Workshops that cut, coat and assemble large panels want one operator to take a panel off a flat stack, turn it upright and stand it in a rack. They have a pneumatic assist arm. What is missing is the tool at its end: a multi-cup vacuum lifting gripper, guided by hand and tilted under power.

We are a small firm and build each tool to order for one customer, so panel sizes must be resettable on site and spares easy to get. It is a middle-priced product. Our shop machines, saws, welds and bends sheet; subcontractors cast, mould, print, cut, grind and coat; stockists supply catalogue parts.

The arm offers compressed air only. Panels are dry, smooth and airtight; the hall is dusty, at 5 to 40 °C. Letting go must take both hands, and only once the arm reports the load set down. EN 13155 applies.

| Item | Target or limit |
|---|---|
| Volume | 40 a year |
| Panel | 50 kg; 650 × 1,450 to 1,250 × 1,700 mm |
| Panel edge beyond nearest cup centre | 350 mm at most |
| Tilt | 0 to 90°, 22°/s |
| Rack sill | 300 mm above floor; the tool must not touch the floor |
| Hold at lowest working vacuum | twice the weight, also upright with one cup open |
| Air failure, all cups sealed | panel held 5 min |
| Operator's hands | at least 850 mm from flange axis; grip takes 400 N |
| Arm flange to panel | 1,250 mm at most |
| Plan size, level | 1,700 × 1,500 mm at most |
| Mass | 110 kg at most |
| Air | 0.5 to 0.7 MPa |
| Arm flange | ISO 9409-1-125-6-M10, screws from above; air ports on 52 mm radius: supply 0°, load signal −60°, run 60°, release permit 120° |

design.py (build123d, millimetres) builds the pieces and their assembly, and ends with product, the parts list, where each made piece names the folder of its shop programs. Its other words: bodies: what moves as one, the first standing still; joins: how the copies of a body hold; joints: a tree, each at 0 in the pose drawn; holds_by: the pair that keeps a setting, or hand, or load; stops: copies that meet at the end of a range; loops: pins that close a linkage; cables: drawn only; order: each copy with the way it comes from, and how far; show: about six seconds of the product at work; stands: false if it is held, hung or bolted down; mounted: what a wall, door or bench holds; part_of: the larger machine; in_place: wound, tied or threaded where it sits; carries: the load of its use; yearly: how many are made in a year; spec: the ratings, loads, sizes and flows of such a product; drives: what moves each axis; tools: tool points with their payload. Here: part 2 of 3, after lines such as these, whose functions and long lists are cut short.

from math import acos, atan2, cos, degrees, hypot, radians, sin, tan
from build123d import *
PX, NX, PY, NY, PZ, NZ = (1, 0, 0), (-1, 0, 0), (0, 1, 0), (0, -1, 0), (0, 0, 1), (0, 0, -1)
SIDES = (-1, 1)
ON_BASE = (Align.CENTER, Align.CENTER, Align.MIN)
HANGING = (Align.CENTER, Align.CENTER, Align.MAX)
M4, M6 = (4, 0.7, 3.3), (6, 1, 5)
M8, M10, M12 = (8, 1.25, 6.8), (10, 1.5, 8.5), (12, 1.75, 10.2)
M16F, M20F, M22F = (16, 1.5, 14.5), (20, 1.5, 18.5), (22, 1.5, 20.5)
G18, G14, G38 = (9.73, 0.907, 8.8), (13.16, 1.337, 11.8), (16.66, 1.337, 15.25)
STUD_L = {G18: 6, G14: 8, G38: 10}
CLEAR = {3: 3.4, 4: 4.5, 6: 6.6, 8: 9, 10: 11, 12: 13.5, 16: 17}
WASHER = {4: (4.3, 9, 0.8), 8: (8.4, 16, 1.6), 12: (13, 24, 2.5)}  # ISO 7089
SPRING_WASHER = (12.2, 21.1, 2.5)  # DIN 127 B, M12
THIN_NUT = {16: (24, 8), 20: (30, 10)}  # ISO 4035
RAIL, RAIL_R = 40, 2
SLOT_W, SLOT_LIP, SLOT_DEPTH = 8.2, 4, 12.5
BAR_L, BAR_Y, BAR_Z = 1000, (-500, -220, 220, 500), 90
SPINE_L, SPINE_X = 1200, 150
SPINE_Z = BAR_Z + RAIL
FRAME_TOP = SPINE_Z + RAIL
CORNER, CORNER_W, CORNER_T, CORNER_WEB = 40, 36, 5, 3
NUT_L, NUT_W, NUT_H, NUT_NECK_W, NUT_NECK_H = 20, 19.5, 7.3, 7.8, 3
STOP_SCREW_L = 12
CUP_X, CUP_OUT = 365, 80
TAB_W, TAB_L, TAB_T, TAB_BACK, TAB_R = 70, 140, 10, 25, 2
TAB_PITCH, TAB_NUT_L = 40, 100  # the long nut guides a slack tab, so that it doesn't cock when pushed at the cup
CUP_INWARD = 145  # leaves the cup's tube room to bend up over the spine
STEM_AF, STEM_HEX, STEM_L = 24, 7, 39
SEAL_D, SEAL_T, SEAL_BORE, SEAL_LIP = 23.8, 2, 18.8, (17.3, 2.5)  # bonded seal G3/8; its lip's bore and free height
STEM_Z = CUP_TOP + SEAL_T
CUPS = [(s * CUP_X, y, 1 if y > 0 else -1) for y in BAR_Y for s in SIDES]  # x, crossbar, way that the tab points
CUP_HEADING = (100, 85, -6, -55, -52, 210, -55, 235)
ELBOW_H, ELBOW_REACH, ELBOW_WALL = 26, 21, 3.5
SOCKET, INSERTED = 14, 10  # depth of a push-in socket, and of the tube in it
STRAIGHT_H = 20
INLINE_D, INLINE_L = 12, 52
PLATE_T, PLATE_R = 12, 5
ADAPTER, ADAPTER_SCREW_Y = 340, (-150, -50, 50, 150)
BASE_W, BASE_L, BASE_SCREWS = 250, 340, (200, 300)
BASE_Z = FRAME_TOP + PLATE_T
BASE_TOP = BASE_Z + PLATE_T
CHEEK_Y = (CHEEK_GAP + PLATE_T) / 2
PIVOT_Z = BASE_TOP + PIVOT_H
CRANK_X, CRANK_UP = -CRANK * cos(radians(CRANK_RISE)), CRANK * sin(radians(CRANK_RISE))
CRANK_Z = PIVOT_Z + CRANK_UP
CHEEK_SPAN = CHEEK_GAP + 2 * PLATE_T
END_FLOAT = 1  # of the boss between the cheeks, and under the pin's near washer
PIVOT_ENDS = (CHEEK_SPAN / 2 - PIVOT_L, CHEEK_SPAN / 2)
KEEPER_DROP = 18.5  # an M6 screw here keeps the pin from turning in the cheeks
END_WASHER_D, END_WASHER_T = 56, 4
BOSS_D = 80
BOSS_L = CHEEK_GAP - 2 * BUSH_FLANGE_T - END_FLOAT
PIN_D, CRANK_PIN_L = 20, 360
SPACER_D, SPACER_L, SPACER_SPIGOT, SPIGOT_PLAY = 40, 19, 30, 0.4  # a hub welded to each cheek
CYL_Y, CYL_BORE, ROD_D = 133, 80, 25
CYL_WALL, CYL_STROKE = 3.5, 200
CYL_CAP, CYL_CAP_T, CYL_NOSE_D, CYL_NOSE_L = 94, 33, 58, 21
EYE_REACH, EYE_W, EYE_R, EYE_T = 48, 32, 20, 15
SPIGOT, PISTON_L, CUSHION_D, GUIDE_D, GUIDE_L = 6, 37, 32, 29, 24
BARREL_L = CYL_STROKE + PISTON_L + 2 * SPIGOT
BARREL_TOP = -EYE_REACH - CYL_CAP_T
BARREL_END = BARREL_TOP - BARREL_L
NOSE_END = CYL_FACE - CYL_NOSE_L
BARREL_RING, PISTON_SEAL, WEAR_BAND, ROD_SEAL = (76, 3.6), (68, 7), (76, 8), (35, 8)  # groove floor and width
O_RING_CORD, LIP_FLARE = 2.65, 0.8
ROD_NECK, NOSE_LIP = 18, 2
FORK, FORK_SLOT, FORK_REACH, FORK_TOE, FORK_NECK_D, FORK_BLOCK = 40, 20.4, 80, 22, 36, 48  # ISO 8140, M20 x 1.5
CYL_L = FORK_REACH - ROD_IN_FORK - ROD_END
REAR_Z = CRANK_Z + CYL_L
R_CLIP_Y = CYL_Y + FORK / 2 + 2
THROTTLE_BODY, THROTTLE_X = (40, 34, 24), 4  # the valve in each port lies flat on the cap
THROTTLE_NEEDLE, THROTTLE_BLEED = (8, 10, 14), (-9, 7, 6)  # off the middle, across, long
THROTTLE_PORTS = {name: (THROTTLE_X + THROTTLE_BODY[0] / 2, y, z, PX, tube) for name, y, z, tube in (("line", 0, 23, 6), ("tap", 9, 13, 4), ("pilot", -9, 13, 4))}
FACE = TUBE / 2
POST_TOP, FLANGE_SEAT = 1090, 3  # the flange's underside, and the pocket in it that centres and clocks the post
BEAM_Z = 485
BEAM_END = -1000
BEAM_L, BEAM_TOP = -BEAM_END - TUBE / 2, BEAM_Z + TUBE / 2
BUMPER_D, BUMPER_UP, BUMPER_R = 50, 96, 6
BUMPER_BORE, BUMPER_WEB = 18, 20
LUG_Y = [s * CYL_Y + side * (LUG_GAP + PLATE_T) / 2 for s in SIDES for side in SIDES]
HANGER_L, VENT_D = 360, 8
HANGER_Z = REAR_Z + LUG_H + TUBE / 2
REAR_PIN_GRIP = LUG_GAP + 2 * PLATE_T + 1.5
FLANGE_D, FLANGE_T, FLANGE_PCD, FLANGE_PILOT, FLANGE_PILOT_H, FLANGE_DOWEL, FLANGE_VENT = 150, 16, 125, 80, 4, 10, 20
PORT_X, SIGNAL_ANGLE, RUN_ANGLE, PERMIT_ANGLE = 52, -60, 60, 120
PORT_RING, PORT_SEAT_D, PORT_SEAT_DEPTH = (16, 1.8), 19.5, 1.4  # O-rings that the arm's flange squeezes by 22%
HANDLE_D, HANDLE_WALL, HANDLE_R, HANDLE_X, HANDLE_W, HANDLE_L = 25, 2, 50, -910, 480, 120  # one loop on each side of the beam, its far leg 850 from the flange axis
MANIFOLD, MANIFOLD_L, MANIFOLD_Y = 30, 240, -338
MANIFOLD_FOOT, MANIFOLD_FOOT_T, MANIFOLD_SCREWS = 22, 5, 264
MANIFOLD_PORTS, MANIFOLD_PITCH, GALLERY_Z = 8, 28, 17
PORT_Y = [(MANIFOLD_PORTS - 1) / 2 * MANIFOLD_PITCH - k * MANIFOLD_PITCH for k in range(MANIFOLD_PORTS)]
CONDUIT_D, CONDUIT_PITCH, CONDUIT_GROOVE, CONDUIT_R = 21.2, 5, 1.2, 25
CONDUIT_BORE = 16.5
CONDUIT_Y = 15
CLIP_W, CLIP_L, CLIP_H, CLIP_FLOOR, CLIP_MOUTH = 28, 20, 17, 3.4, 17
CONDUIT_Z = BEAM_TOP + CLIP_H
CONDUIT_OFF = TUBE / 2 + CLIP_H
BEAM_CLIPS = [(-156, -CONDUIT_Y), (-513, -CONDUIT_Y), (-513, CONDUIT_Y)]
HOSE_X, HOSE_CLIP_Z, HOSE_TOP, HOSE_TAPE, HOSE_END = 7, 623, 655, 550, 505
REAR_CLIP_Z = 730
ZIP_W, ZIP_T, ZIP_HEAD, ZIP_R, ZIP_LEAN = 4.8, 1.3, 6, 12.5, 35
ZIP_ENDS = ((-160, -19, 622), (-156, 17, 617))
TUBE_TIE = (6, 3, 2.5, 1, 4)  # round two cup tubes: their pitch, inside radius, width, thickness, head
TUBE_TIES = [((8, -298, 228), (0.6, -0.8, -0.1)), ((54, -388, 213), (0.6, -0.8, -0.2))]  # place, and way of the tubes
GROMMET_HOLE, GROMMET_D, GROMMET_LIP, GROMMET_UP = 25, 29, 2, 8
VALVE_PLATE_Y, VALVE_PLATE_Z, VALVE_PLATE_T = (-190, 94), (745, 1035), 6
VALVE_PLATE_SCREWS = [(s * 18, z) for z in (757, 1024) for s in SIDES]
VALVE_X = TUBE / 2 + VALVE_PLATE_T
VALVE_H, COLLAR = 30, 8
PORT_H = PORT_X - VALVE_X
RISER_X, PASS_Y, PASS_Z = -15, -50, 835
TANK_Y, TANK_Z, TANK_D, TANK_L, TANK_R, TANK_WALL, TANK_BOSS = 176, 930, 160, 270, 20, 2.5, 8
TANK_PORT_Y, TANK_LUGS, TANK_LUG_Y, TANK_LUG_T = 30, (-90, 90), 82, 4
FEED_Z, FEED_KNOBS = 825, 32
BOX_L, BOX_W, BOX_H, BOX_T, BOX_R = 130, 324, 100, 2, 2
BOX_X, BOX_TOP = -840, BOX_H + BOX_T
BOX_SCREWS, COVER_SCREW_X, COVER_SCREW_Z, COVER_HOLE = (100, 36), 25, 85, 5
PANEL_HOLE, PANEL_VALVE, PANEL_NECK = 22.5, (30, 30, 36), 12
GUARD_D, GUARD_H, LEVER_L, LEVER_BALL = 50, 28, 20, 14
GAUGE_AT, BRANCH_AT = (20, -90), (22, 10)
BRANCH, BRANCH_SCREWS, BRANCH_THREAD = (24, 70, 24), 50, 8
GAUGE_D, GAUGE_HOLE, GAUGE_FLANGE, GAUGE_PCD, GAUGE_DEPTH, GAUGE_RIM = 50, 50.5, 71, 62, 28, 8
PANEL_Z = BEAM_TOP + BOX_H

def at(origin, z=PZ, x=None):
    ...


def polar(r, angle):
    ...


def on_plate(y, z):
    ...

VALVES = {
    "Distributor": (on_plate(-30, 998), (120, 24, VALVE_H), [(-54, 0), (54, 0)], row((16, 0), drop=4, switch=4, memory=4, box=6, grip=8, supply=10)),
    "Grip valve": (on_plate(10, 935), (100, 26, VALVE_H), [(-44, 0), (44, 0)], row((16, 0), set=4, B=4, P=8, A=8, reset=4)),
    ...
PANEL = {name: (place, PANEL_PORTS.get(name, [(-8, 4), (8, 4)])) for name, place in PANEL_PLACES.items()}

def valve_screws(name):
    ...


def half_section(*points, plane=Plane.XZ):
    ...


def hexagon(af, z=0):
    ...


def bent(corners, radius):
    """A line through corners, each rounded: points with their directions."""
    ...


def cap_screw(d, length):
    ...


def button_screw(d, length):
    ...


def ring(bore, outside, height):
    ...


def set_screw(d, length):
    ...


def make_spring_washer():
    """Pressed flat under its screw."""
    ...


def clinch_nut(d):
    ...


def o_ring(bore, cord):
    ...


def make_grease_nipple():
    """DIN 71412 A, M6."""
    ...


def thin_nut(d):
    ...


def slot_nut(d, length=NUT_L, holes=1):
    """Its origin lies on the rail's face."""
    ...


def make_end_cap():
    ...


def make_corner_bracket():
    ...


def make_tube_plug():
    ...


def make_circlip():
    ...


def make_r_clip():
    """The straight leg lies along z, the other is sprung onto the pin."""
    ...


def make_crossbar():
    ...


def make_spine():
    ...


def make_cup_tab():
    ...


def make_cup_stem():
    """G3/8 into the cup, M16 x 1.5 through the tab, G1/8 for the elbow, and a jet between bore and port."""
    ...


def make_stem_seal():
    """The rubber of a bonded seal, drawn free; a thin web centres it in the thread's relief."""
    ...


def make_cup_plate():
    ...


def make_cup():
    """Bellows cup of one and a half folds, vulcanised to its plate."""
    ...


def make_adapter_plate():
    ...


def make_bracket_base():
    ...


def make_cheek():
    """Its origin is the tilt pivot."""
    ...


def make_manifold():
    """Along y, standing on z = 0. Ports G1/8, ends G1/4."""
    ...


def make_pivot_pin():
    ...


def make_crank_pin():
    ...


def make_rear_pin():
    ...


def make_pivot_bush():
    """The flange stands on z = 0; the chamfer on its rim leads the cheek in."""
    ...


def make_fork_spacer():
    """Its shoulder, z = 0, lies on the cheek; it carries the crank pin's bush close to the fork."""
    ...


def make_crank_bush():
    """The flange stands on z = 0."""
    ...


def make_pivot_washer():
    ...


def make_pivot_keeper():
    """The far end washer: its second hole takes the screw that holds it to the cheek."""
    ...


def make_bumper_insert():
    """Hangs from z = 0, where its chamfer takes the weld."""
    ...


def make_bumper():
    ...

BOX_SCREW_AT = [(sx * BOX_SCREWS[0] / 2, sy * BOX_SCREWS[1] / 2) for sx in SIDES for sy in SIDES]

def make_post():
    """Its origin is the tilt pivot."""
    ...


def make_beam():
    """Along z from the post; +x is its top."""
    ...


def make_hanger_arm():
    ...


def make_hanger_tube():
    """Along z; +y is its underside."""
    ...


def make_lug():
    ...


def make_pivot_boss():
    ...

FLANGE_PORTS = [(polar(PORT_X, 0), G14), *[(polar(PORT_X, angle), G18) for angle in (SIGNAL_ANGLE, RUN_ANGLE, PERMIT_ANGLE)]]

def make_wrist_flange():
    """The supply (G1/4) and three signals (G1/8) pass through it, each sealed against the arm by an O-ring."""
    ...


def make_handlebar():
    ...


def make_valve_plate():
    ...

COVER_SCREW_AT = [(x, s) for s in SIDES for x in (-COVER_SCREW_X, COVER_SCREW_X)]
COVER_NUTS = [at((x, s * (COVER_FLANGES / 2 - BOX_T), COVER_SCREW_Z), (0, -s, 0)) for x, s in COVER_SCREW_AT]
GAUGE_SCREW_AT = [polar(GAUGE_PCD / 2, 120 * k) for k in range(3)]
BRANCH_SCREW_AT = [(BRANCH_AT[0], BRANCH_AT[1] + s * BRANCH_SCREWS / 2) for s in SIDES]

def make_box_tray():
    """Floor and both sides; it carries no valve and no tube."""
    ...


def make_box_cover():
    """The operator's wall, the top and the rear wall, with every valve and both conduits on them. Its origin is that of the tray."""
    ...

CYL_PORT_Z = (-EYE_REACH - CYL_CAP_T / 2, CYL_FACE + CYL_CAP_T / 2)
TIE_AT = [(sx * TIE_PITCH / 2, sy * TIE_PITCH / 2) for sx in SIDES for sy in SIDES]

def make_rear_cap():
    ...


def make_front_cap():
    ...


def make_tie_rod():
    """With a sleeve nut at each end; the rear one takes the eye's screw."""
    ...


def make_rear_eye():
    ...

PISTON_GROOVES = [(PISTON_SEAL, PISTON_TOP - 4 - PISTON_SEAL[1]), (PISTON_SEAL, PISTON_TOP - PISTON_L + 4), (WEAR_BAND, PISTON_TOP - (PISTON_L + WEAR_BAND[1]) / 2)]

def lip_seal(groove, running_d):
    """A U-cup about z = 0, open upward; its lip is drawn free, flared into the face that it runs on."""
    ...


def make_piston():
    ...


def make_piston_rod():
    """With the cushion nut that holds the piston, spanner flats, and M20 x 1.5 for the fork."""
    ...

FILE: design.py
def make_rod_fork():
    """Its origin is the crank pin, which lies along y."""
    with BuildPart() as part:
        with BuildSketch(Plane.XZ) as side:
            with Locations((0, (FORK_BLOCK - FORK_TOE) / 2)):
                Rectangle(FORK, FORK_BLOCK + FORK_TOE)
            fillet(side.vertices().group_by(Axis.Y)[0], 7)
        extrude(amount=FORK / 2, both=True)
        revolve(half_section((FORK_NECK_D / 2, FORK_BLOCK), (FORK, FORK_BLOCK), (FORK, FORK_BLOCK - (FORK - FORK_NECK_D / 2))), Axis.Z, mode=Mode.SUBTRACT)
        with Locations((0, 0, FORK_BLOCK)):
            Cylinder(FORK_NECK_D / 2, FORK_REACH - FORK_BLOCK, align=ON_BASE)
        chamfer(part.edges().sort_by(Axis.Z)[-1], 1.5)
        with Locations((0, 0, FORK - 4)):
            Box(2 * FORK, FORK_SLOT, 2 * FORK, align=HANGING, mode=Mode.SUBTRACT)
        with Locations((0, 0, FORK_REACH)):
            Hole(M20F[0] / 2, FORK_REACH - FORK + 5)
        with Locations(at((0, 0, 0), PY)):
            Hole(PIN_D / 2)
    return part.part


# ---- Pneumatic fittings and valves

def stud(thread, af):
    """The threaded end and hexagon of a fitting that seats on z = 0."""
    with BuildPart() as part:
        Cylinder(thread[0] / 2, STUD_L[thread], align=HANGING)
        extrude(hexagon(af), 7)
    return part.part


def elbow(tube, thread, af):
    """A push-in swivel elbow whose tube leaves along +x."""
    height, body = ELBOW_H, tube / 2 + ELBOW_WALL
    with BuildPart() as part:
        add(stud(thread, af))
        Cylinder(body - 1, height, align=ON_BASE)
        with Locations(at((1 - body, 0, height), PX)):
            Cylinder(body, ELBOW_REACH + body - 3, align=ON_BASE)
            Cylinder(body - 1.2, ELBOW_REACH + body - 1, align=ON_BASE)
        with Locations(at((ELBOW_REACH, 0, height), PX)):
            Cylinder(tube / 2, SOCKET, align=HANGING, mode=Mode.SUBTRACT)
            Cylinder(tube / 2 - 0.8, ELBOW_REACH + 2, align=HANGING, mode=Mode.SUBTRACT)
        with Locations((0, 0, height)):
            Cylinder(tube / 2 - 1.2 if tube < 8 else 3, height + STUD_L[thread], align=HANGING, mode=Mode.SUBTRACT)
    return part.part


def straight(tube, thread, af):
    with BuildPart() as part:
        add(stud(thread, af))
        Cylinder(af / 2 - 0.3, STRAIGHT_H - 2, align=ON_BASE)
        Cylinder(tube / 2 + 2, STRAIGHT_H, align=ON_BASE)
        with Locations((0, 0, STRAIGHT_H)):
            CounterBoreHole(min(tube / 2 - 0.8, 3.5), tube / 2, SOCKET)
    return part.part


def make_manifold_plug():
    with BuildPart() as part:
        Cylinder(G14[0] / 2, STUD_L[G14], align=HANGING)
        Cylinder(8, 3, align=ON_BASE)
        extrude(hexagon(6, 3), -6, mode=Mode.SUBTRACT)
    return part.part


def make_inline_filter():
    with BuildPart() as part:
        Cylinder(INLINE_D / 2, INLINE_L - 6)
        Cylinder(INLINE_D / 2 - 1, INLINE_L)
        with Locations(*[at((0, 0, s * INLINE_L / 2), (0, 0, s)) for s in SIDES]):
            CounterBoreHole(2.2, 3, SOCKET)
    return part.part


def collar_ports(block, ports):
    with BuildPart() as part:
        add(block)
        for x, y, z, way, tube in ports:
            with Locations(at((x, y, z), way)):
                Cylinder(tube / 2 + 2.5, COLLAR, align=ON_BASE)
                with Locations((0, 0, COLLAR)):
                    Cylinder(tube / 2, SOCKET, align=HANGING, mode=Mode.SUBTRACT)
    return part.part


def block_valve(name):
    _, (width, length, height), holes, ports = VALVES[name]
    with BuildPart() as part:
        with BuildSketch():
            RectangleRounded(width, length, 2)
        extrude(amount=height)
        for place in holes:
            with Locations(place):
                Hole(CLEAR[4] / 2)
    return collar_ports(part.part, ports.values())


def make_throttle():
    """Exhaust throttle and piloted check in one banjo body: the tubes leave along +x, the needle and the bleed button face -x."""
    length, _, height = THROTTLE_BODY
    with BuildPart() as part:
        add(stud(G38, 19))
        with Locations((THROTTLE_X, 0, 7)):
            Box(*THROTTLE_BODY, align=ON_BASE)
        extrude(hexagon(14, 7 + height), 4)
        for y, d, out in (THROTTLE_NEEDLE, THROTTLE_BLEED):
            with Locations(at((THROTTLE_X - length / 2, y, 7 + height / 2), NX)):
                Cylinder(d / 2, out, align=ON_BASE)
    return collar_ports(part.part, THROTTLE_PORTS.values())


def make_feed_throttle():
    with BuildPart() as part:
        add(block_valve("Feed throttle"))
        with Locations(*[(s * FEED_KNOBS / 2, 0, VALVE_H) for s in SIDES]):
            Cylinder(THROTTLE_NEEDLE[1] / 2, THROTTLE_NEEDLE[2], align=ON_BASE)
    return part.part


def make_branch_block():
    with BuildPart() as part:
        add(block_valve("Branch block"))
        with GridLocations(0, BRANCH_SCREWS, 1, 2):
            Cylinder(M4[0] / 2, BRANCH_THREAD, align=ON_BASE, mode=Mode.SUBTRACT)
    return part.part


def make_warning_unit():
    """With its lamp, and the slots of its horn."""
    with BuildPart() as part:
        add(block_valve("Warning unit"))
        with Locations((20, 6, VALVE_H)):
            Cylinder(12, 18, align=ON_BASE)
        fillet(part.edges().sort_by(Axis.Z)[-1], 8)
        with Locations((-12, 6, VALVE_H)):
            with GridLocations(4, 0, 5, 1):
                Box(2, 20, 3, align=HANGING, mode=Mode.SUBTRACT)
    return part.part


def make_silencer():
    with BuildPart() as part:
        Cylinder(G14[0] / 2, 7, align=HANGING)
        Cylinder(9, 34, align=ON_BASE)
        fillet(part.edges().sort_by(Axis.Z)[-1], 4)
        with Locations((0, 0, 28)):
            Cylinder(4, 35, align=HANGING, mode=Mode.SUBTRACT)
    return part.part


EXHAUST = at((0, -VALVES["Ejector"][1][1] / 2, PORT_H), NY)


def make_ejector():
    with BuildPart() as part:
        add(block_valve("Ejector"))
        with Locations(EXHAUST):
            Cylinder(G14[0] / 2, 7.5, align=HANGING, mode=Mode.SUBTRACT)
    return part.part


def make_filter_bowl():
    with BuildPart() as part:
        Cylinder(17, 24, align=ON_BASE)
        fillet(part.edges().sort_by(Axis.Z)[-1], 5)
        Cylinder(14, 20, align=ON_BASE, mode=Mode.SUBTRACT)
    return part.part


TANK_PORTS = [at((0, s * TANK_PORT_Y, -TANK_L / 2 - TANK_BOSS), NZ, PX) for s in SIDES]


def make_reservoir():
    with BuildPart() as part:
        Cylinder(TANK_D / 2, TANK_L)
        fillet(part.edges().filter_by(GeomType.CIRCLE), TANK_R)
        with Locations(*[(-PORT_H + TANK_LUG_T / 2, (TANK_LUG_Y - TANK_Y - 12) / 2, z) for z in TANK_LUGS]):
            Box(TANK_LUG_T, TANK_Y - TANK_LUG_Y + 12, 24)
        with Locations(*[at((-PORT_H, TANK_LUG_Y - TANK_Y, z), PX) for z in TANK_LUGS]):
            Hole(CLEAR[6] / 2, 2 * TANK_LUG_T)
        with Locations(*TANK_PORTS):
            Cylinder(11, 2 * TANK_BOSS, align=HANGING)
        with BuildPart(mode=Mode.SUBTRACT) as room:
            Cylinder(TANK_D / 2 - TANK_WALL, TANK_L - 2 * TANK_WALL)
            fillet(room.edges().filter_by(GeomType.CIRCLE), TANK_R - TANK_WALL)
        with Locations(*TANK_PORTS):
            Cylinder(G14[0] / 2, 2 * TANK_BOSS, align=HANGING, mode=Mode.SUBTRACT)
    return part.part


def panel_valve(name):
    """Behind the panel, which lies on z = 0, with an M22 x 1.5 neck for the head."""
    ports, (width, length, depth) = PANEL[name][1], PANEL_VALVE
    with BuildPart() as part:
        Box(max(width, 15 * len(ports)), length, depth, align=HANGING)
        Cylinder(M22F[0] / 2, PANEL_NECK, align=ON_BASE)
    return collar_ports(part.part, [(x, 0, -depth, NZ, tube) for x, tube in ports])


def bezel():
    """The ring that screws onto a panel valve's neck."""
    with BuildPart() as part:
        Cylinder(15, 14, align=ON_BASE)
        chamfer(part.edges().sort_by(Axis.Z)[-1], 1.5)
        Cylinder(M22F[0] / 2, PANEL_NECK - BOX_T + 1, align=ON_BASE, mode=Mode.SUBTRACT)
    return part.part


def panel_head(button):
    with BuildPart() as part:
        add(bezel())
        with Locations((0, 0, 14)):
            Cylinder(10, 4, align=ON_BASE)
        with Locations((0, 0, 17)):
            Cylinder(button / 2, button / 5, align=ON_BASE)
        fillet(part.edges().sort_by(Axis.Z)[-1], button / 7)
    return part.part


def make_tilt_lever():
    """A thumb lever that ends below the rim of its guard."""
    with BuildPart() as part:
        add(bezel())
        add(ring(M22F[0], GUARD_D, 2))
        add(ring(GUARD_D - 4, GUARD_D, GUARD_H))
        with Locations((0, 0, LEVER_L)):
            Cylinder(4, LEVER_L - 14, align=HANGING)
            Sphere(LEVER_BALL / 2)
    return part.part


def make_brake_knob():
    with BuildPart() as part:
        add(bezel())
        with BuildSketch(Plane.XY.offset(14)):
            SlotOverall(26, 8)
        extrude(amount=12)
    return part.part


def make_regulator_knob():
    with BuildPart() as part:
        add(bezel())
        with Locations((0, 0, 14)):
            Cylinder(12, 16, align=ON_BASE)
        chamfer(part.edges().sort_by(Axis.Z)[-1], 1.5)
    return part.part


def make_gauge():
    with BuildPart() as part:
        Cylinder(GAUGE_D / 2, GAUGE_DEPTH, align=HANGING)
        Cylinder(GAUGE_FLANGE / 2, 2, align=ON_BASE)
        Cylinder(GAUGE_D / 2 + 1, GAUGE_RIM, align=ON_BASE)
        with Locations((0, 0, GAUGE_RIM)):
            Cylinder(GAUGE_D / 2 - 2, GAUGE_RIM, align=HANGING, mode=Mode.SUBTRACT)
        with Locations(*GAUGE_SCREW_AT):
            Hole(CLEAR[3] / 2)
    return collar_ports(part.part, [(0, 0, -GAUGE_DEPTH, NZ, 4)])


def make_gauge_dial():
    """0 to -100 kPa in ten steps, with the pointer at rest."""
    with BuildPart() as part:
        Cylinder(GAUGE_D / 2 - 2, 3, align=ON_BASE)
        with BuildSketch(Plane.XY.offset(3)):
            with PolarLocations(19, 11, 225, 270, endpoint=True):
                Rectangle(5, 0.8)
        extrude(amount=-0.5, mode=Mode.SUBTRACT)
        with BuildSketch(Plane.XY.offset(3)):
            Circle(2.5)
            with Locations(Location((0, 0), 225)):
                Rectangle(16, 1.2, align=(Align.MIN, Align.CENTER))
        extrude(amount=1.5)
    return part.part


# ---- Conduits

BOX_WALL = BOX_X + BOX_L / 2
ENTRY_Z = CONDUIT_Z + GROMMET_UP


def from_box(y):
    return [(BOX_WALL - 8, y, ENTRY_Z), (BOX_WALL + 15, y, ENTRY_Z), (BOX_WALL + 55, y, CONDUIT_Z)]


FRONT_WAY = bent([*from_box(-CONDUIT_Y), (-76, -CONDUIT_Y, CONDUIT_Z), (-176, -CONDUIT_Y, 616), (RISER_X, PASS_Y, 742), (RISER_X, PASS_Y, PASS_Z), (VALVE_X + 4, PASS_Y, PASS_Z)], CONDUIT_R)
REAR_WAY = bent([*from_box(CONDUIT_Y), (-170, CONDUIT_Y, CONDUIT_Z), (-184, CONDUIT_Y, 600), (-CONDUIT_OFF, CONDUIT_Y, 686), (-CONDUIT_OFF, CONDUIT_Y, REAR_CLIP_Z + 16)], CONDUIT_R)


def grooves(start, way, length):
    """The corrugations of a straight run, as flat profiles to revolve and take away."""
    plane = Plane(start, x_dir=way, z_dir=Vector(way).cross(Vector(PY)))
    with BuildSketch(plane) as sketch:
        with Locations(*[(CONDUIT_PITCH * k, CONDUIT_D / 2) for k in range(1, int(length / CONDUIT_PITCH))]):
            Polygon((0, -CONDUIT_GROOVE), (1.5, 0.3), (-1.5, 0.3), align=None)
    return sketch.sketch


def conduit(way):
    with BuildPart() as part:
        with BuildLine() as centre:
            for k in range(0, len(way), 3):
                Line(way[k][0], way[k + 1][0])
                if k + 3 < len(way):
                    ThreePointArc(*[point for point, _ in way[k + 1:k + 4]])
        with BuildSketch(Plane(way[0][0], z_dir=way[0][1])):
            Circle(CONDUIT_D / 2)
            Circle(CONDUIT_BORE / 2, mode=Mode.SUBTRACT)
        sweep(path=centre.line)
        (start, along), (end, _) = way[6:8]  # the bends are left smooth
        revolve(grooves(start, along, (end - start).length), Axis(start, along), mode=Mode.SUBTRACT)
    return part.part


def make_hose_conduit():
    with BuildPart() as part:
        Cylinder(CONDUIT_D / 2, HOSE_TOP - HOSE_END, align=HANGING)
        revolve(grooves((0, 0, 0), NZ, HOSE_TOP - HOSE_TAPE), Axis.Z, mode=Mode.SUBTRACT)
        Hole(CONDUIT_BORE / 2)
    return part.part


def make_conduit_clip():
    """The conduit lies along x."""
    with BuildPart() as part:
        with BuildSketch(Plane.YZ):
            Rectangle(CLIP_W, CLIP_H, align=(Align.CENTER, Align.MIN))
            with Locations((0, CLIP_H)):
                Circle(CLIP_W / 2)
                Circle(CONDUIT_D / 2, mode=Mode.SUBTRACT)
                Rectangle(CLIP_MOUTH, CLIP_W, align=(Align.CENTER, Align.MIN), mode=Mode.SUBTRACT)
        extrude(amount=CLIP_L / 2, both=True)
        with Locations((0, 0, CLIP_H)):
            CounterBoreHole(CLEAR[4] / 2, 4.5, CLIP_H - CLIP_FLOOR)
    return part.part


ZIP_SPAN = Vector(ZIP_ENDS[1]) - Vector(ZIP_ENDS[0])


def cable_tie(pitch, radius, width, thick, head):
    """Drawn shut round two conduits or tubes, whose middles lie on x."""
    with BuildPart() as part:
        with BuildSketch():
            SlotCenterToCenter(pitch, 2 * (radius + thick))
            SlotCenterToCenter(pitch, 2 * radius, mode=Mode.SUBTRACT)
        extrude(amount=width / 2, both=True)
        with Locations((0, radius + head / 2, 0)):
            Box(head, head, width + 2 * thick)
    return part.part


def grommet(sheet):
    """The sheet lies from z = 0 down."""
    bore, hole, lip = CONDUIT_D / 2, GROMMET_HOLE / 2, GROMMET_D / 2
    with BuildPart() as part:
        revolve(half_section((bore, GROMMET_LIP), (bore, -sheet - GROMMET_LIP), (lip - 1, -sheet - GROMMET_LIP), (lip, -sheet), (hole, -sheet), (hole, 0), (lip, 0), (lip - 1, GROMMET_LIP)), Axis.Z)
    return part.part


# ---- Places

def heading(origin, angle):
    return at(origin, PZ, (*polar(1, angle), 0))


BARS = [at((0, y, BAR_Z + RAIL / 2), PX, PY) for y in BAR_Y]
SPINES = [at((s * SPINE_X, 0, SPINE_Z + RAIL / 2), PY, PX) for s in SIDES]
RAIL_ENDS = [rail_at * at((0, 0, s * length / 2), (0, 0, s), PX) for rails, length in ((BARS, BAR_L), (SPINES, SPINE_L)) for rail_at in rails for s in SIDES]
CORNERS = [at((s * SPINE_X, y + side * RAIL / 2, SPINE_Z), NZ, (0, side, 0)) for y in BAR_Y for s in SIDES for side in SIDES]
CORNER_SLOTS = [c * Location((RAIL / 2, 0, 0)) for c in CORNERS] + [c * at((0, 0, RAIL / 2), PX, PY) for c in CORNERS]
TABS = [at((x, y, BAR_Z - TAB_T), PZ, (way, 0, 0)) for x, y, way in CUPS]
TAB_SLOTS = [at((x + s * TAB_PITCH / 2, y, BAR_Z), NZ, PX) for x, y, _ in CUPS for s in SIDES]
TAB_NUT_X = CUP_X - TAB_PITCH / 2  # the tab takes the middle and the outer of the nut's three holes
STOP_X = ((BAR_L - NUT_L) / 2, TAB_NUT_X - CUP_INWARD - (TAB_NUT_L + NUT_L) / 2)
TAB_NUTS = [at((s * TAB_NUT_X, y, BAR_Z), NZ, PX) for y in BAR_Y for s in SIDES]
STOP_SLOTS = [at((s * x, y, BAR_Z), NZ, PX) for x in STOP_X for y in BAR_Y for s in SIDES]
STEMS = [Location((x, y + way * CUP_OUT, STEM_Z)) for x, y, way in CUPS]
CUP_ELBOWS = [heading(stem.position + (0, 0, STEM_L), angle) for stem, angle in zip(STEMS, CUP_HEADING)]
ADAPTER_SLOTS = [at((s * SPINE_X, y, FRAME_TOP), PZ, PY) for s in SIDES for y in ADAPTER_SCREW_Y]
BASE_SEATS = [Location((sx * BASE_SCREWS[0] / 2, sy * BASE_SCREWS[1] / 2, BASE_TOP)) for sx in SIDES for sy in SIDES]
MANIFOLD_AT = Location((SPINE_X, MANIFOLD_Y, FRAME_TOP))
MANIFOLD_SLOTS = [MANIFOLD_AT * at((0, s * MANIFOLD_SCREWS / 2, 0), PZ, PY) for s in SIDES]
PORTS = [MANIFOLD_AT * heading((0, y, MANIFOLD), angle) for y, angle in zip(PORT_Y, (180, 175, 45, 40, 175, 0, 0, 170))]
END_ELBOW, END_PLUG = [MANIFOLD_AT * at((0, s * MANIFOLD_L / 2, GALLERY_Z), (0, s, 0), NX) for s in SIDES]
CYLINDERS = [at((CRANK_X, s * CYL_Y, REAR_Z), PZ, (-s, 0, 0)) for s in SIDES]
THROTTLES = [at((CRANK_X, s * (CYL_Y - CYL_CAP / 2), REAR_Z + z), (0, -s, 0), PX) for s in SIDES for z in CYL_PORT_Z]
CLIPS = [Location((x, y, BEAM_TOP)) for x, y in BEAM_CLIPS] + [at((-FACE, CONDUIT_Y, REAR_CLIP_Z), NX, PZ), at((HOSE_X, -FACE, HOSE_CLIP_Z), NY, PZ)]
ZIP = at(Vector(ZIP_ENDS[0]) + ZIP_SPAN / 2, ZIP_SPAN.cross(Vector(NX).rotate(Axis.Y, ZIP_LEAN)), ZIP_SPAN)
TIES = [at(place, way, (-way[1], way[0], 0)) for place, way in TUBE_TIES]
TANK = Location((PORT_X, TANK_Y, TANK_Z))
BOX = Location((BOX_X, 0, BEAM_TOP))
GAUGE = Location((BOX_X + GAUGE_AT[0], GAUGE_AT[1], PANEL_Z + BOX_T))
SUPPLY, SIGNAL, RUN, PERMIT = [at((*place, POST_TOP), NZ, PX) for place, _ in FLANGE_PORTS]


def across(x, y, z):
    """A place on the post's mid-plane moved out to y, with its z axis pointing outward."""
    return at((x, y, z), (0, 1 if y > 0 else -1, 0), PX)


def lift(places, height):
    return [place * Location((0, 0, height)) for place in places]


def tied(side):
    """The places and ways of a tube under the ties that hold it to its neighbour."""
    return [((tie * Location((side * TUBE_TIE[0] / 2, 0, 0))).position, Vector(way).normalized()) for tie, (_, way) in zip(TIES, TUBE_TIES)]


# Each cup's tube: the points from its elbow on, the two that its in-line filter lies between, the points on to the manifold, and its fitting there.
# A filter on a short stub travels with its cup, high enough to pass over the spine, and the long run behind it has the slack for the whole setting
CUP_TUBES = [
    ([(-371, -528, 135)], (-366, -500, 149), (-345, -462, 165), [(-314, -402, 180), (-270, -336, 200), (-212, -280, 215), (-145, -240, 228), (-82, -236, 235), (-34, -257, 234), *tied(-1), (92, -446, 194)], END_ELBOW),
    ([(369, -528, 138)], (362, -503, 162), (334, -475, 196), [(294, -454, 230), (243, -446, 260), (181, -431, 290), (146, -386, 290)], PORTS[5]),
    ([(-327, -308, 134)], (-321, -329, 172), (-300, -350, 218), [(-260, -340, 242), (-220, -288, 226), (-176, -236, 204), (-122, -208, 206), (-68, -212, 222), (-26, -247, 232), *tied(1), (88, -420, 217)], PORTS[7]),
    ([(410, -352, 126), (414, -372, 146), (373, -381, 185)], (330, -365, 219), (284, -349, 238), [(223, -344, 258), (164, -371, 269)], PORTS[6]),
    ([(-334, 232, 147)], (-299, 182, 178), (-248, 179, 186), [(-194, 168, 196), (-170, 110, 198), (-167, 25, 194), (-165, -62, 193), (-141, -150, 199), (-101, -192, 196), (-35, -213, 194), (48, -220, 203), (99, -238, 219)], PORTS[0]),
    ([(304, 254, 139)], (246, 200, 177), (199, 182, 188), [(164, 146, 198), (150, 90, 197), (147, -6, 196), (147, -93, 196), (156, -160, 198), (176, -215, 214), (183, -252, 223)], PORTS[2]),
    ([(-331, 516, 148)], (-290, 456, 178), (-240, 442, 183), [(-198, 414, 177), (-177, 350, 162), (-176, 280, 162), (-174, 215, 184), (-164, 150, 197), (-161, 25, 187), (-164, -62, 186), (-161, -150, 189), (-105, -203, 190), (-53, -239, 188), (2, -254, 192), (73, -260, 209)], PORTS[1]),
    ([(331, 516, 148)], (290, 456, 178), (240, 442, 183), [(198, 414, 177), (177, 350, 162), (176, 280, 162), (174, 215, 184), (163, 150, 197), (154, -6, 196), (154, -93, 196), (164, -160, 196), (186, -220, 210), (192, -272, 220)], PORTS[3]),
]
LOOPED = 4  # this cup's slack lies in a loop at its elbow, so its filter stays with the manifold
INLINE = [at((Vector(a) + Vector(b)) / 2, Vector(b) - Vector(a)) for _, a, b, _, _ in CUP_TUBES]

if __name__ == "__main__":
    crossbar, spine, end_cap, corner = make_crossbar(), make_spine(), make_end_cap(), make_corner_bracket()
    tab, stem, cup, cup_plate, cheek, lug = make_cup_tab(), make_cup_stem(), make_cup(), make_cup_plate(), make_cheek(), make_lug()
    nut8, nut6, nut16, nut20, washer8, washer12 = slot_nut(8), slot_nut(6), thin_nut(16), thin_nut(20), ring(*WASHER[8]), ring(*WASHER[12])
    screw8x16, screw8x22, screw8x25, screw12x30, screw10x25 = cap_screw(8, 16), cap_screw(8, 22), cap_screw(8, 25), cap_screw(12, 30), cap_screw(10, 25)
    screw4x35, screw4x12, screw6x10, screw6x16 = cap_screw(4, 35), cap_screw(4, 12), cap_screw(6, 10), button_screw(6, 16)
    screw4x8, screw3x6, stop_screw, washer4, spring_washer = button_screw(4, 8), button_screw(3, 6), set_screw(8, STOP_SCREW_L), ring(*WASHER[4]), make_spring_washer()
    clinch3, clinch4, port_ring, seal_ring, straight4 = clinch_nut(3), clinch_nut(4), o_ring(*PORT_RING), ring(SEAL_BORE, SEAL_D, SEAL_T), straight(4, G18, 12)
    stem_seal, elbow6, straight6, inline = make_stem_seal(), elbow(6, G18, 12), straight(6, G18, 12), make_inline_filter()
    bush, crank_bush, spacer, r_clip, tab_nut, tube_tie = make_pivot_bush(), make_crank_bush(), make_fork_spacer(), make_r_clip(), slot_nut(8, TAB_NUT_L, 3), cable_tie(*TUBE_TIE)
    rear_cap, front_cap, tie_rod, rear_eye, fork = make_rear_cap(), make_front_cap(), make_tie_rod(), make_rear_eye(), make_rod_fork()
    barrel, barrel_ring = ring(CYL_BORE, CYL_BORE + 2 * CYL_WALL, BARREL_L), o_ring(BARREL_RING[0], O_RING_CORD)
    guide, rod_seal = ring(ROD_D, GUIDE_D, GUIDE_L), lip_seal(ROD_SEAL, ROD_D)
    piston, rod = make_piston(), make_piston_rod()
    piston_seal, wear_band = lip_seal(PISTON_SEAL, CYL_BORE), ring(WEAR_BAND[0], CYL_BORE - 0.1, WEAR_BAND[1])
    rear_pin, circlip, throttle, plug, clip = make_rear_pin(), make_circlip(), make_throttle(), make_tube_plug(), make_conduit_clip()
    button_valve, button, box_grommet, handlebar = panel_valve("Grip"), panel_head(23), grommet(BOX_T), make_handlebar()
    assembly = Compound(children=[
        Location((0, 0, PIVOT_Z)) * make_post(),  # Post-1
        at((0, 0, PIVOT_Z), PY, PZ) * make_pivot_boss(),  # Pivot boss-1
        at((-FACE, 0, BEAM_Z), NX, PZ) * make_beam(),  # Beam-1
        at((-FACE, 0, HANGER_Z), NX, PZ) * make_hanger_arm(),  # Hanger arm-1
        at((CRANK_X, 0, HANGER_Z), PY, PX) * make_hanger_tube(),  # Hanger tube-1
        *[at((CRANK_X, y - s * PLATE_T / 2, REAR_Z), (0, s, 0), (-s, 0, 0)) * lug for s in SIDES for y in LUG_Y if s * y > 0],  # Lug
        Location((0, 0, POST_TOP)) * make_wrist_flange(),  # Wrist flange-1
        *[Location((*place, POST_TOP + FLANGE_T - PORT_SEAT_DEPTH + PORT_RING[1] / 2)) * port_ring for place, _ in FLANGE_PORTS],  # Port ring
        *[at((HANDLE_X, 0, BEAM_Z), PZ, (s, 0, 0)) * handlebar for s in SIDES],  # Handlebar
        *[p * plug for p in (at((BEAM_END, 0, BEAM_Z), NX, PY), *[across(CRANK_X, s * HANGER_L / 2, HANGER_Z) for s in SIDES])],  # Tube plug
        *[across(0, s * BOSS_L / 2, PIVOT_Z) * bush for s in SIDES],  # Pivot bush
        at((-BOSS_D / 2, 0, PIVOT_Z), NX) * make_grease_nipple(),  # Grease nipple-1
        at((FACE, 0, PIVOT_Z + BUMPER_UP), PX, PY) * make_bumper_insert(),  # Bumper insert-1
        at((FACE, 0, PIVOT_Z + BUMPER_UP), PX, PY) * make_bumper(),  # Bumper-1
        at((FACE + BUMPER_WEB, 0, PIVOT_Z + BUMPER_UP), PX, PY) * washer8,  # Bumper washer-1
        at((FACE + BUMPER_WEB + WASHER[8][2], 0, PIVOT_Z + BUMPER_UP), PX, PY) * cap_screw(8, 30),  # Bumper screw-1
        *[p * crossbar for p in BARS],  # Crossbar
        *[p * spine for p in SPINES],  # Spine
        *[p * end_cap for p in RAIL_ENDS],  # End cap
        *[p * corner for p in CORNERS],  # Corner bracket
        *[p * nut8 for p in CORNER_SLOTS],  # Corner nut
        *[p * screw8x16 for p in lift(CORNER_SLOTS, CORNER_T)],  # Corner screw
        *[p * tab for p in TABS],  # Cup tab
        *[p * tab_nut for p in TAB_NUTS],  # Tab nut
        *[p * washer8 for p in lift(TAB_SLOTS, TAB_T)],  # Tab washer
        *[p * screw8x22 for p in lift(TAB_SLOTS, TAB_T + WASHER[8][2])],  # Tab screw
        *[p * nut8 for p in STOP_SLOTS],  # Stop nut
        *[p * stop_screw for p in lift(STOP_SLOTS, STOP_SCREW_L - SLOT_DEPTH)],  # Stop screw
        *[p * stem for p in STEMS],  # Cup stem
        *[p * nut16 for p in lift(STEMS, BAR_Z - TAB_T - THIN_NUT[16][1] - STEM_Z)],  # Lower nut
        *[p * nut16 for p in lift(STEMS, BAR_Z - STEM_Z)],  # Upper nut
        *[p * stem_seal for p in lift(STEMS, -SEAL_T)],  # Stem seal
        *[p * seal_ring for p in lift(STEMS, -SEAL_T)],  # Seal ring
        *[p * cup_plate for p in lift(STEMS, -SEAL_T)],  # Cup plate
        *[p * cup for p in lift(STEMS, -SEAL_T)],  # Cup
        *[p * elbow6 for p in CUP_ELBOWS],  # Cup elbow
        *[p * inline for p in INLINE],  # In-line filter
        *[p * tube_tie for p in TIES],  # Tube tie
        Location((0, 0, FRAME_TOP)) * make_adapter_plate(),  # Adapter plate-1
        *[p * nut8 for p in ADAPTER_SLOTS],  # Adapter nut

        *[p * washer8 for p in lift(ADAPTER_SLOTS, PLATE_T)],  # Adapter washer
        *[p * screw8x25 for p in lift(ADAPTER_SLOTS, PLATE_T + WASHER[8][2])],  # Adapter screw
        Location((0, 0, BASE_Z)) * make_bracket_base(),  # Bracket base-1
        *[at((0, s * CHEEK_Y + PLATE_T / 2, PIVOT_Z), NY, PX) * cheek for s in SIDES],  # Cheek
        *[p * washer12 for p in BASE_SEATS],  # Base washer
        *[p * spring_washer for p in lift(BASE_SEATS, WASHER[12][2])],  # Spring washer
        *[p * screw12x30 for p in lift(BASE_SEATS, WASHER[12][2] + SPRING_WASHER[2])],  # Base screw
        at((0, -END_FLOAT / 2, PIVOT_Z), PY, PX) * make_pivot_pin(),  # Pivot pin-1
        across(0, PIVOT_ENDS[0], PIVOT_Z) * make_pivot_washer(),  # Pivot washer-1
        across(0, PIVOT_ENDS[1], PIVOT_Z) * make_pivot_keeper(),  # Pivot keeper-1
        across(0, PIVOT_ENDS[1] + END_WASHER_T, PIVOT_Z - KEEPER_DROP) * cap_screw(6, 12),  # Keeper screw-1
        *[across(0, y + s * END_WASHER_T, PIVOT_Z) * screw10x25 for s, y in zip(SIDES, PIVOT_ENDS)],  # Pivot screw
        at((CRANK_X, 0, CRANK_Z), PY, PX) * make_crank_pin(),  # Crank pin-1
        *[across(CRANK_X, s * CHEEK_SPAN / 2, CRANK_Z) * spacer for s in SIDES],  # Fork spacer
        *[across(CRANK_X, s * (CHEEK_SPAN / 2 + SPACER_L), CRANK_Z) * crank_bush for s in SIDES],  # Crank bush
        *[at((CRANK_X, s * R_CLIP_Y, CRANK_Z), NX, PZ) * r_clip for s in SIDES],  # R-clip
        MANIFOLD_AT * make_manifold(),  # Manifold-1
        *[p * nut6 for p in MANIFOLD_SLOTS],  # Manifold nut
        *[p * screw6x16 for p in lift(MANIFOLD_SLOTS, MANIFOLD_FOOT_T)],  # Manifold screw
        *[PORTS[k] * elbow6 for k in (0, 1, 2, 3, 7)],  # Manifold elbow
        *[PORTS[k] * straight6 for k in (5, 6)],  # Manifold fitting
        PORTS[4] * elbow(10, G18, 14),  # Inlet elbow-1
        END_ELBOW * elbow(6, G14, 14),  # End elbow-1
        END_PLUG * make_manifold_plug(),  # Manifold plug-1
        *[p * barrel for p in lift(CYLINDERS, BARREL_END)],  # Cylinder barrel
        *[p * rear_cap for p in CYLINDERS],  # Rear cap
        *[p * front_cap for p in CYLINDERS],  # Front cap
        *[p * Location(xy) * tie_rod for p in CYLINDERS for xy in TIE_AT],  # Tie rod
        *[p * Location((0, 0, z)) * barrel_ring for p in CYLINDERS for z in (BARREL_TOP - SPIGOT / 2, BARREL_END + SPIGOT / 2)],  # Barrel ring
        *[p * guide for p in lift(CYLINDERS, NOSE_END + NOSE_LIP + ROD_SEAL[1])],  # Rod guide
        *[p * rod_seal for p in lift(CYLINDERS, NOSE_END + NOSE_LIP + ROD_SEAL[1] / 2)],  # Rod seal
        *[p * rod for p in CYLINDERS],  # Piston rod
        *[p * piston for p in CYLINDERS],  # Piston
        *[p * at((0, 0, z + PISTON_SEAL[1] / 2), way, PX) * piston_seal for p in CYLINDERS for (_, z), way in zip(PISTON_GROOVES, (PZ, NZ))],  # Piston seal
        *[p * wear_band for p in lift(CYLINDERS, PISTON_GROOVES[2][1])],  # Wear band
        *[p * rear_eye for p in CYLINDERS],  # Rear eye
        *[p * Location((*xy, EYE_T - EYE_REACH)) * screw10x25 for p in CYLINDERS for xy in TIE_AT],  # Eye screw
        *[p * nut20 for p in lift(CYLINDERS, FORK_REACH - CYL_L)],  # Rod nut
        *[p * fork for p in lift(CYLINDERS, -CYL_L)],  # Rod fork
        *[p * throttle for p in THROTTLES],  # Throttle
        *[across(CRANK_X, s * CYL_Y, REAR_Z) * rear_pin for s in SIDES],  # Rear pin
        *[at((CRANK_X, s * CYL_Y + side * (REAR_PIN_GRIP / 2 + 0.05), REAR_Z), (0, side, 0), NX) * circlip for s in SIDES for side in SIDES],  # Circlip
        at((FACE, 0, VALVE_PLATE_Z[0]), PX, PY) * make_valve_plate(),  # Valve plate-1
        *[on_plate(y, z) * washer4 for y, z in VALVE_PLATE_SCREWS],  # Plate washer
        *[on_plate(y, z) * Location((0, 0, WASHER[4][2])) * screw4x12 for y, z in VALVE_PLATE_SCREWS],  # Plate screw
        VALVES["Distributor"][0] * block_valve("Distributor"),  # Distributor-1
        VALVES["Grip valve"][0] * block_valve("Grip valve"),  # Grip valve-1
        VALVES["Ejector"][0] * make_ejector(),  # Ejector-1
        VALVES["Ejector"][0] * EXHAUST * make_silencer(),  # Silencer-1
        VALVES["Release valve"][0] * block_valve("Release valve"),  # Release valve-1
        VALVES["Vacuum filter"][0] * block_valve("Vacuum filter"),  # Vacuum filter-1
        VALVES["Vacuum filter"][0] * Location((0, 0, VALVE_H)) * make_filter_bowl(),  # Filter bowl-1
        VALVES["Vacuum switch"][0] * block_valve("Vacuum switch"),  # Vacuum switch-1
        VALVES["Drop switch"][0] * block_valve("Drop switch"),  # Drop switch-1
        VALVES["Load memory"][0] * block_valve("Load memory"),  # Load memory-1
        VALVES["Sense block"][0] * block_valve("Sense block"),  # Sense block-1
        VALVES["Warning unit"][0] * make_warning_unit(),  # Warning unit-1
        VALVES["Feed throttle"][0] * make_feed_throttle(),  # Feed throttle-1
        VALVES["Branch block"][0] * make_branch_block(),  # Branch block-1
        *[BOX * Location((*xy, BOX_TOP)) * screw4x8 for xy in BRANCH_SCREW_AT],  # Branch screw
        *[p * screw4x35 for name in VALVES for p in valve_screws(name)],  # Valve screw
        TANK * make_reservoir(),  # Reservoir-1
        *[on_plate(TANK_LUG_Y, TANK_Z + z) * Location((0, 0, TANK_LUG_T)) * screw6x10 for z in TANK_LUGS],  # Reservoir screw
        TANK * TANK_PORTS[0] * elbow(8, G14, 17),  # Check valve-1
        TANK * TANK_PORTS[1] * elbow(10, G14, 17),  # Reservoir elbow-1
        SUPPLY * elbow(10, G14, 17),  # Supply fitting-1
        *[p * straight4 for p in (SIGNAL, RUN, PERMIT)],  # Signal fitting
        on_plate(PASS_Y, PASS_Z) * grommet(VALVE_PLATE_T),  # Plate grommet-1
        BOX * make_box_tray(),  # Box tray-1
        BOX * make_box_cover(),  # Box cover-1
        *[BOX * p * clinch4 for p in COVER_NUTS],  # Cover nut
        *[BOX * Location((*xy, BOX_T)) * washer4 for xy in BOX_SCREW_AT],  # Box washer
        *[BOX * Location((*xy, BOX_T + WASHER[4][2])) * screw4x8 for xy in BOX_SCREW_AT],  # Box screw
        *[across(BOX_X + x, s * (BOX_W / 2 + BOX_T), BEAM_TOP + COVER_SCREW_Z) * screw4x8 for x, s in COVER_SCREW_AT],  # Cover screw
        *[at((BOX_WALL, s * CONDUIT_Y, ENTRY_Z), PX) * box_grommet for s in SIDES],  # Box grommet
        PANEL["Grip"][0] * button_valve,  # Grip button valve-1
        PANEL["Grip"][0] * Location((0, 0, BOX_T)) * button,  # Grip button-1
        *[PANEL[name][0] * button_valve for name in ("Near release", "Far release")],  # Release button valve
        *[PANEL[name][0] * Location((0, 0, BOX_T)) * button for name in ("Near release", "Far release")],  # Release button
        PANEL["Stop"][0] * panel_valve("Stop"),  # Stop valve-1
        PANEL["Stop"][0] * Location((0, 0, BOX_T)) * panel_head(40),  # Stop button-1
        PANEL["Tilt"][0] * panel_valve("Tilt"),  # Tilt valve-1
        PANEL["Tilt"][0] * Location((0, 0, BOX_T)) * make_tilt_lever(),  # Tilt lever-1
        PANEL["Brake"][0] * button_valve,  # Brake valve-1
        PANEL["Brake"][0] * Location((0, 0, BOX_T)) * make_brake_knob(),  # Brake knob-1
        PANEL["Regulator"][0] * panel_valve("Regulator"),  # Tilt regulator-1
        PANEL["Regulator"][0] * Location((0, 0, BOX_T)) * make_regulator_knob(),  # Regulator knob-1
        GAUGE * make_gauge(),  # Gauge-1
        GAUGE * make_gauge_dial(),  # Gauge dial-1
        *[GAUGE * at((*xy, -BOX_T), NZ) * clinch3 for xy in GAUGE_SCREW_AT],  # Gauge nut
        *[GAUGE * Location((*xy, 2)) * screw3x6 for xy in GAUGE_SCREW_AT],  # Gauge screw
        *[p * clip for p in CLIPS],  # Conduit clip
        *[p * screw4x8 for p in lift(CLIPS, CLIP_FLOOR)],  # Clip screw
        conduit(FRONT_WAY),  # Front conduit-1
        conduit(REAR_WAY),  # Rear conduit-1
        ZIP * cable_tie(ZIP_SPAN.length, ZIP_R, ZIP_W, ZIP_T, ZIP_HEAD),  # Cable tie-1
        Location((HOSE_X, -CONDUIT_OFF, HOSE_TOP)) * make_hose_conduit(),  # Hose conduit-1
    ])


# ---- Tubes

def point(place, x=0, z=0):
    return (place * Location((x, 0, z))).position


def socket(place, z):
    """The end of a tube whose socket has its mouth at z: point and way out."""
    return point(place, z=z - INSERTED), point(place, z=1) - point(place)


def collar(place, spec):
    return socket(place * at(spec[:3], spec[3]), COLLAR)


def port(name, key):
    return collar(VALVES[name][0], VALVES[name][3][key])


def panel_port(name, k):
    place, ports = PANEL[name]
    return collar(place, (ports[k][0], 0, -PANEL_VALVE[2], NZ))


def mouth(place):
    """Inside an elbow, its mouth, and the way out."""
    inside, lip = point(place, ELBOW_REACH - INSERTED, ELBOW_H), point(place, ELBOW_REACH + 1, ELBOW_H)
    return inside, lip, (lip - inside).normalized()


def elbow_port(place):
    return mouth(place)[::2]


def strand(way, offset):
    """One tube of those that lie side by side in a conduit."""
    out, last, offset = [], way[0][1], Vector(offset)
    for place, along in way:
        if last.cross(along).length > 1e-6:
            offset = offset.rotate(Axis((0, 0, 0), last.cross(along)), last.get_angle(along))
        out.append((place + offset, along))
        last = along
    return out


def rounded(vector):
    return [round(v, 3) for v in Vector(vector)]


def on(body, way):
    return [[body, rounded(place), rounded(along)] for place, along in way]


def via(body, points):
    """Points, some of them with their way."""
    return [[body, *map(rounded, place if len(place) == 2 else [place])] for place in points]


def tube(d, through, finish="black plastic"):
    return {"d": d, "finish": finish, "through": through}


def run(d, start, end, leads, between=()):
    """A tube leaves each of its two ends straight, as far as its leads say, and passes the corners between."""
    (a, out), (b, back) = start, end
    return bent([a, a + Vector(out) * leads[0], *between, b + Vector(back) * leads[1], b], 3 * d + 1)


def laid(d, start, end, *route):
    return tube(d, on("post", run(d, start, end, *route)))


def ducted(d, way, offset, start, end, box_route, post_route):
    """From a valve in the control box through a conduit to the post."""
    inside = strand(way, offset)
    (first, along), last = inside[0], inside[-1]
    return tube(d, on("post", run(d, start, (first, -along), *box_route)[:-1] + inside + run(d, last, end, *post_route)[1:]))


def cylinder_lines(k, side, rear_route, front_route):
    """Lines A and B flex between post and barrel; along the barrel, each line pilots the check in the other port."""
    rear, front = [{name: collar(place, spec) for name, spec in THROTTLE_PORTS.items()} for place in THROTTLES[2 * k:2 * k + 2]]
    lines = [run(6, port("Feed throttle", f"{line} {side}"), ports["line"], *route) for line, ports, route in (("A", rear, rear_route), ("B", front, front_route))]
    pairs = sorted([(rear["tap"], front["pilot"]), (rear["pilot"], front["tap"])], key=lambda pair: pair[0][0].Z)
    return [*[tube(6, on("post", way[:-4]) + on(f"{side} barrel", way[-4:])) for way in lines],
            *[tube(4, on(f"{side} barrel", run(4, *pair, (lead, lead)))) for pair, lead in zip(pairs, (24, 30))]]


def cup_lines(k):
    before, _, _, after, fitting = CUP_TUBES[k]
    inside, lip, out = mouth(CUP_ELBOWS[k])
    along = point(INLINE[k], z=1) - point(INLINE[k])
    ends = [(point(INLINE[k], z=z), along) for z in (-INLINE_L / 2 - 1, INSERTED - INLINE_L / 2, INLINE_L / 2 - INSERTED, INLINE_L / 2 + 1)]
    if fitting in PORTS[5:7]:
        last = [(point(fitting, z=z), NZ) for z in (STRAIGHT_H + 12, STRAIGHT_H - INSERTED)]
    else:
        deep, rim, way = mouth(fitting)
        last = [(rim, -way), (deep, -way)]
    carrier = "cup frame" if k + 1 == LOOPED else f"cup {k + 1}"
    return [tube(6, on(f"cup {k + 1}", [(inside, out), (lip, out)]) + via(carrier, before) + on(carrier, ends[:2])),
            tube(6, on(carrier, ends[2:]) + via("cup frame", after) + on("cup frame", last))]


INLET, INLET_LIP, INLET_WAY = mouth(PORTS[4])
HOSE_AT = (HOSE_X, -CONDUIT_OFF)
HOSE_LOOP = (on("post", [((*HOSE_AT, HOSE_END - 2), NZ)]) + via("post", [(-17, -60, 432), (-47, -96, 372), (-53, -124, 294)])
             + via("cup frame", [(-19, -198, 219), (19, -275, 213), (66, -324, 212)]) + on("cup frame", [(INLET_LIP + INLET_WAY * 14, -INLET_WAY)]))
FILTER_IN, _ = port("Vacuum filter", "inlet")
HOSE_HEAD = on("post", bent([FILTER_IN, (FILTER_IN.X, FILTER_IN.Y, 724), (*HOSE_AT, 675), (*HOSE_AT, HOSE_TAPE)], 31))


# ---- Product

def each(name, count, first=1):
    return [f"{name}-{k}" for k in range(first, first + count)]


def thread(male, size, start, end):
    ends = [list(p) if isinstance(p, tuple) else [0, 0, p] for p in (start, end)]
    return {"male": male, "d": size[0], "pitch": size[1], "from": ends[0], "to": ends[1]}


def port_thread(place, size, depth):
    return thread(False, size, tuple(rounded(point(place))), tuple(rounded(point(place, z=-depth))))


def made(folder, material, finish):
    return {"folder": folder, "material": material, "finish": finish}


def bought(name, material, finish, grams, *threads, **words):
    return {"bought": name, "material": material, "finish": finish, "grams": grams, **({"threads": list(threads)} if threads else {}), **words}


def standard(name):
    return {"bought": name, "finish": "zinc steel"}


def fitting(name, size, grams):
    return bought(name, "nickel-plated brass", "nickel", grams, thread(True, size, 0, -STUD_L[size]))


def put(copies, way=None, travel=0):
    return {"put": copies if isinstance(copies, list) else [copies], **({"from": rounded(way), "travel": travel} if way is not None else {})}


def put_along(name, places, travel, first=1):
    """Each copy comes in along its own z axis; those that come the same way share a step."""
    steps = {}
    for k, place in enumerate(places, first):
        steps.setdefault(tuple(rounded(point(place, z=1) - point(place))), []).append(f"{name}-{k}")
    return [put(copies, way, travel) for way, copies in steps.items()]


def group(name, steps, way, travel):
    return [{"group": name, "steps": steps}, put(f"@{name}", way, travel)]


STEEL, YELLOW, ALU = "mild steel S235", "#f2c300 paint", "aluminium"
CYLINDER = "air cylinder, tie-rod, double-acting, bore 80 stroke 200, 1 MPa, with rear eye"
SEAL_NAME = "bonded seal G3/8, self-centring, NBR in a steel ring"
CUP_NAME = "bellows suction cup 125, NBR 60 Shore, G3/8 female"
SLOT_THREAD = (NUT_NECK_H - SLOT_LIP, -SLOT_LIP - NUT_H)
NUT8 = bought("T-slot nut M8, slot 8", "steel", "zinc steel", 18, thread(False, M8, *SLOT_THREAD))
TAB_NUT_THREADS = [thread(False, M8, *[(k * TAB_PITCH, 0, z) for z in SLOT_THREAD]) for k in (-1, 0, 1)]
BRANCH_THREADS = [thread(False, M4, *[(0, s * BRANCH_SCREWS / 2, z) for z in (0, BRANCH_THREAD)]) for s in SIDES]
REGULATOR = "panel pressure regulator with locking knob, set to 0.4 MPa, push-in 6, 22 mm neck"
NECK, HEAD = thread(True, M22F, 0, PANEL_NECK), thread(False, M22F, 0, PANEL_NECK - BOX_T + 1)
CAP_PORTS = [port_thread(at((0, CYL_CAP / 2, z), PY), G38, 13) for z in CYL_PORT_Z]
ROD_TRAVEL = hypot(-CRANK_UP - CRANK_X, REAR_Z - PIVOT_Z - CRANK_X) - CYL_L
SWING = (-2, 4.4)  # all that the crank lets a barrel swing
CUP_OUTWARD = STOP_X[0] - (TAB_NUT_L + NUT_L) / 2 - TAB_NUT_X


def cup_pieces(k):
    return [f"{name}-{k}" for name in ("Cup tab", "Tab nut", "Cup stem", "Lower nut", "Upper nut", "Stem seal", "Seal ring", "Cup plate", "Cup", "Cup elbow")] + [
        copy for name in ("Tab washer", "Tab screw") for copy in each(name, 2, 2 * k - 1)]


def barrel_pieces(k):
    return [f"{name}-{k}" for name in ("Cylinder barrel", "Rear cap", "Front cap", "Rod guide", "Rod seal", "Rear eye")] + each("Tie rod", 4, 4 * k - 3) + each("Barrel ring", 2, 2 * k - 1)


def rod_pieces(k):
    return [f"{name}-{k}" for name in ("Piston rod", "Piston", "Wear band")] + each("Piston seal", 2, 2 * k - 1)


def cup_steps(k):
    return group(f"cup {k}", [put(f"Cup stem-{k}"), put([f"Stem seal-{k}", f"Seal ring-{k}"], NZ, 20), put([f"Cup plate-{k}", f"Cup-{k}"], NZ, 20), put(f"Lower nut-{k}", PZ, 40),
                              put(f"Cup tab-{k}", PZ, 30), put(f"Upper nut-{k}", PZ, 20), put(f"Cup elbow-{k}", PZ, 15)], NZ, 100)


def cylinder_steps(k):
    inward, outward = (0, -SIDES[k - 1], 0), (0, SIDES[k - 1], 0)
    steps = [put(barrel_pieces(k) + rod_pieces(k)), put(each("Eye screw", 4, 4 * k - 3), PZ, 70), put(f"Rod nut-{k}", NZ, 40), put(f"Rod fork-{k}", NZ, 30), put(each("Throttle", 2, 2 * k - 1), inward, 15)]
    return [*group(f"cylinder {k}", steps, NZ, 60), put(f"Rear pin-{k}", outward, 80), put(each("Circlip", 2, 2 * k - 1), PX, 30)]


POST_WELDS = [["Pivot boss-1", "Post-1"], ["Beam-1", "Post-1"], ["Hanger arm-1", "Post-1"], ["Hanger tube-1", "Hanger arm-1"], ["Wrist flange-1", "Post-1"], ["Bumper insert-1", "Post-1"],
              *[[copy, "Beam-1"] for copy in each("Handlebar", 2)], *[[copy, "Hanger tube-1"] for copy in each("Lug", 4)]]
PANEL_UNITS = [("Grip button valve-1", "Grip button-1", "Grip"), ("Release button valve-1", "Release button-1", "Near release"), ("Release button valve-2", "Release button-2", "Far release"),
               ("Stop valve-1", "Stop button-1", "Stop"), ("Tilt valve-1", "Tilt lever-1", "Tilt"), ("Brake valve-1", "Brake knob-1", "Brake"), ("Tilt regulator-1", "Regulator knob-1", "Regulator")]
COVER_STEPS = [put("Box cover-1"), *put_along("Cover nut", COVER_NUTS, 10), put(each("Gauge nut", 3), NZ, 10), put(["Gauge-1", "Gauge dial-1"], PZ, 50), put(each("Gauge screw", 3), PZ, 15),
               put("Branch block-1", NZ, 20), put(each("Branch screw", 2), PZ, 15), put(each("Box grommet", 2), PX, 15)]
for valve, head, name in PANEL_UNITS:
    outside = point(PANEL[name][0], z=1) - point(PANEL[name][0])
    COVER_STEPS += [put(valve, -outside, 16), put(head, outside, 16)]

PLATE_VALVE_SCREWS, FEED_THROTTLE_SCREWS = put_along("Valve screw", [p for name in VALVES for p in valve_screws(name)], 40)
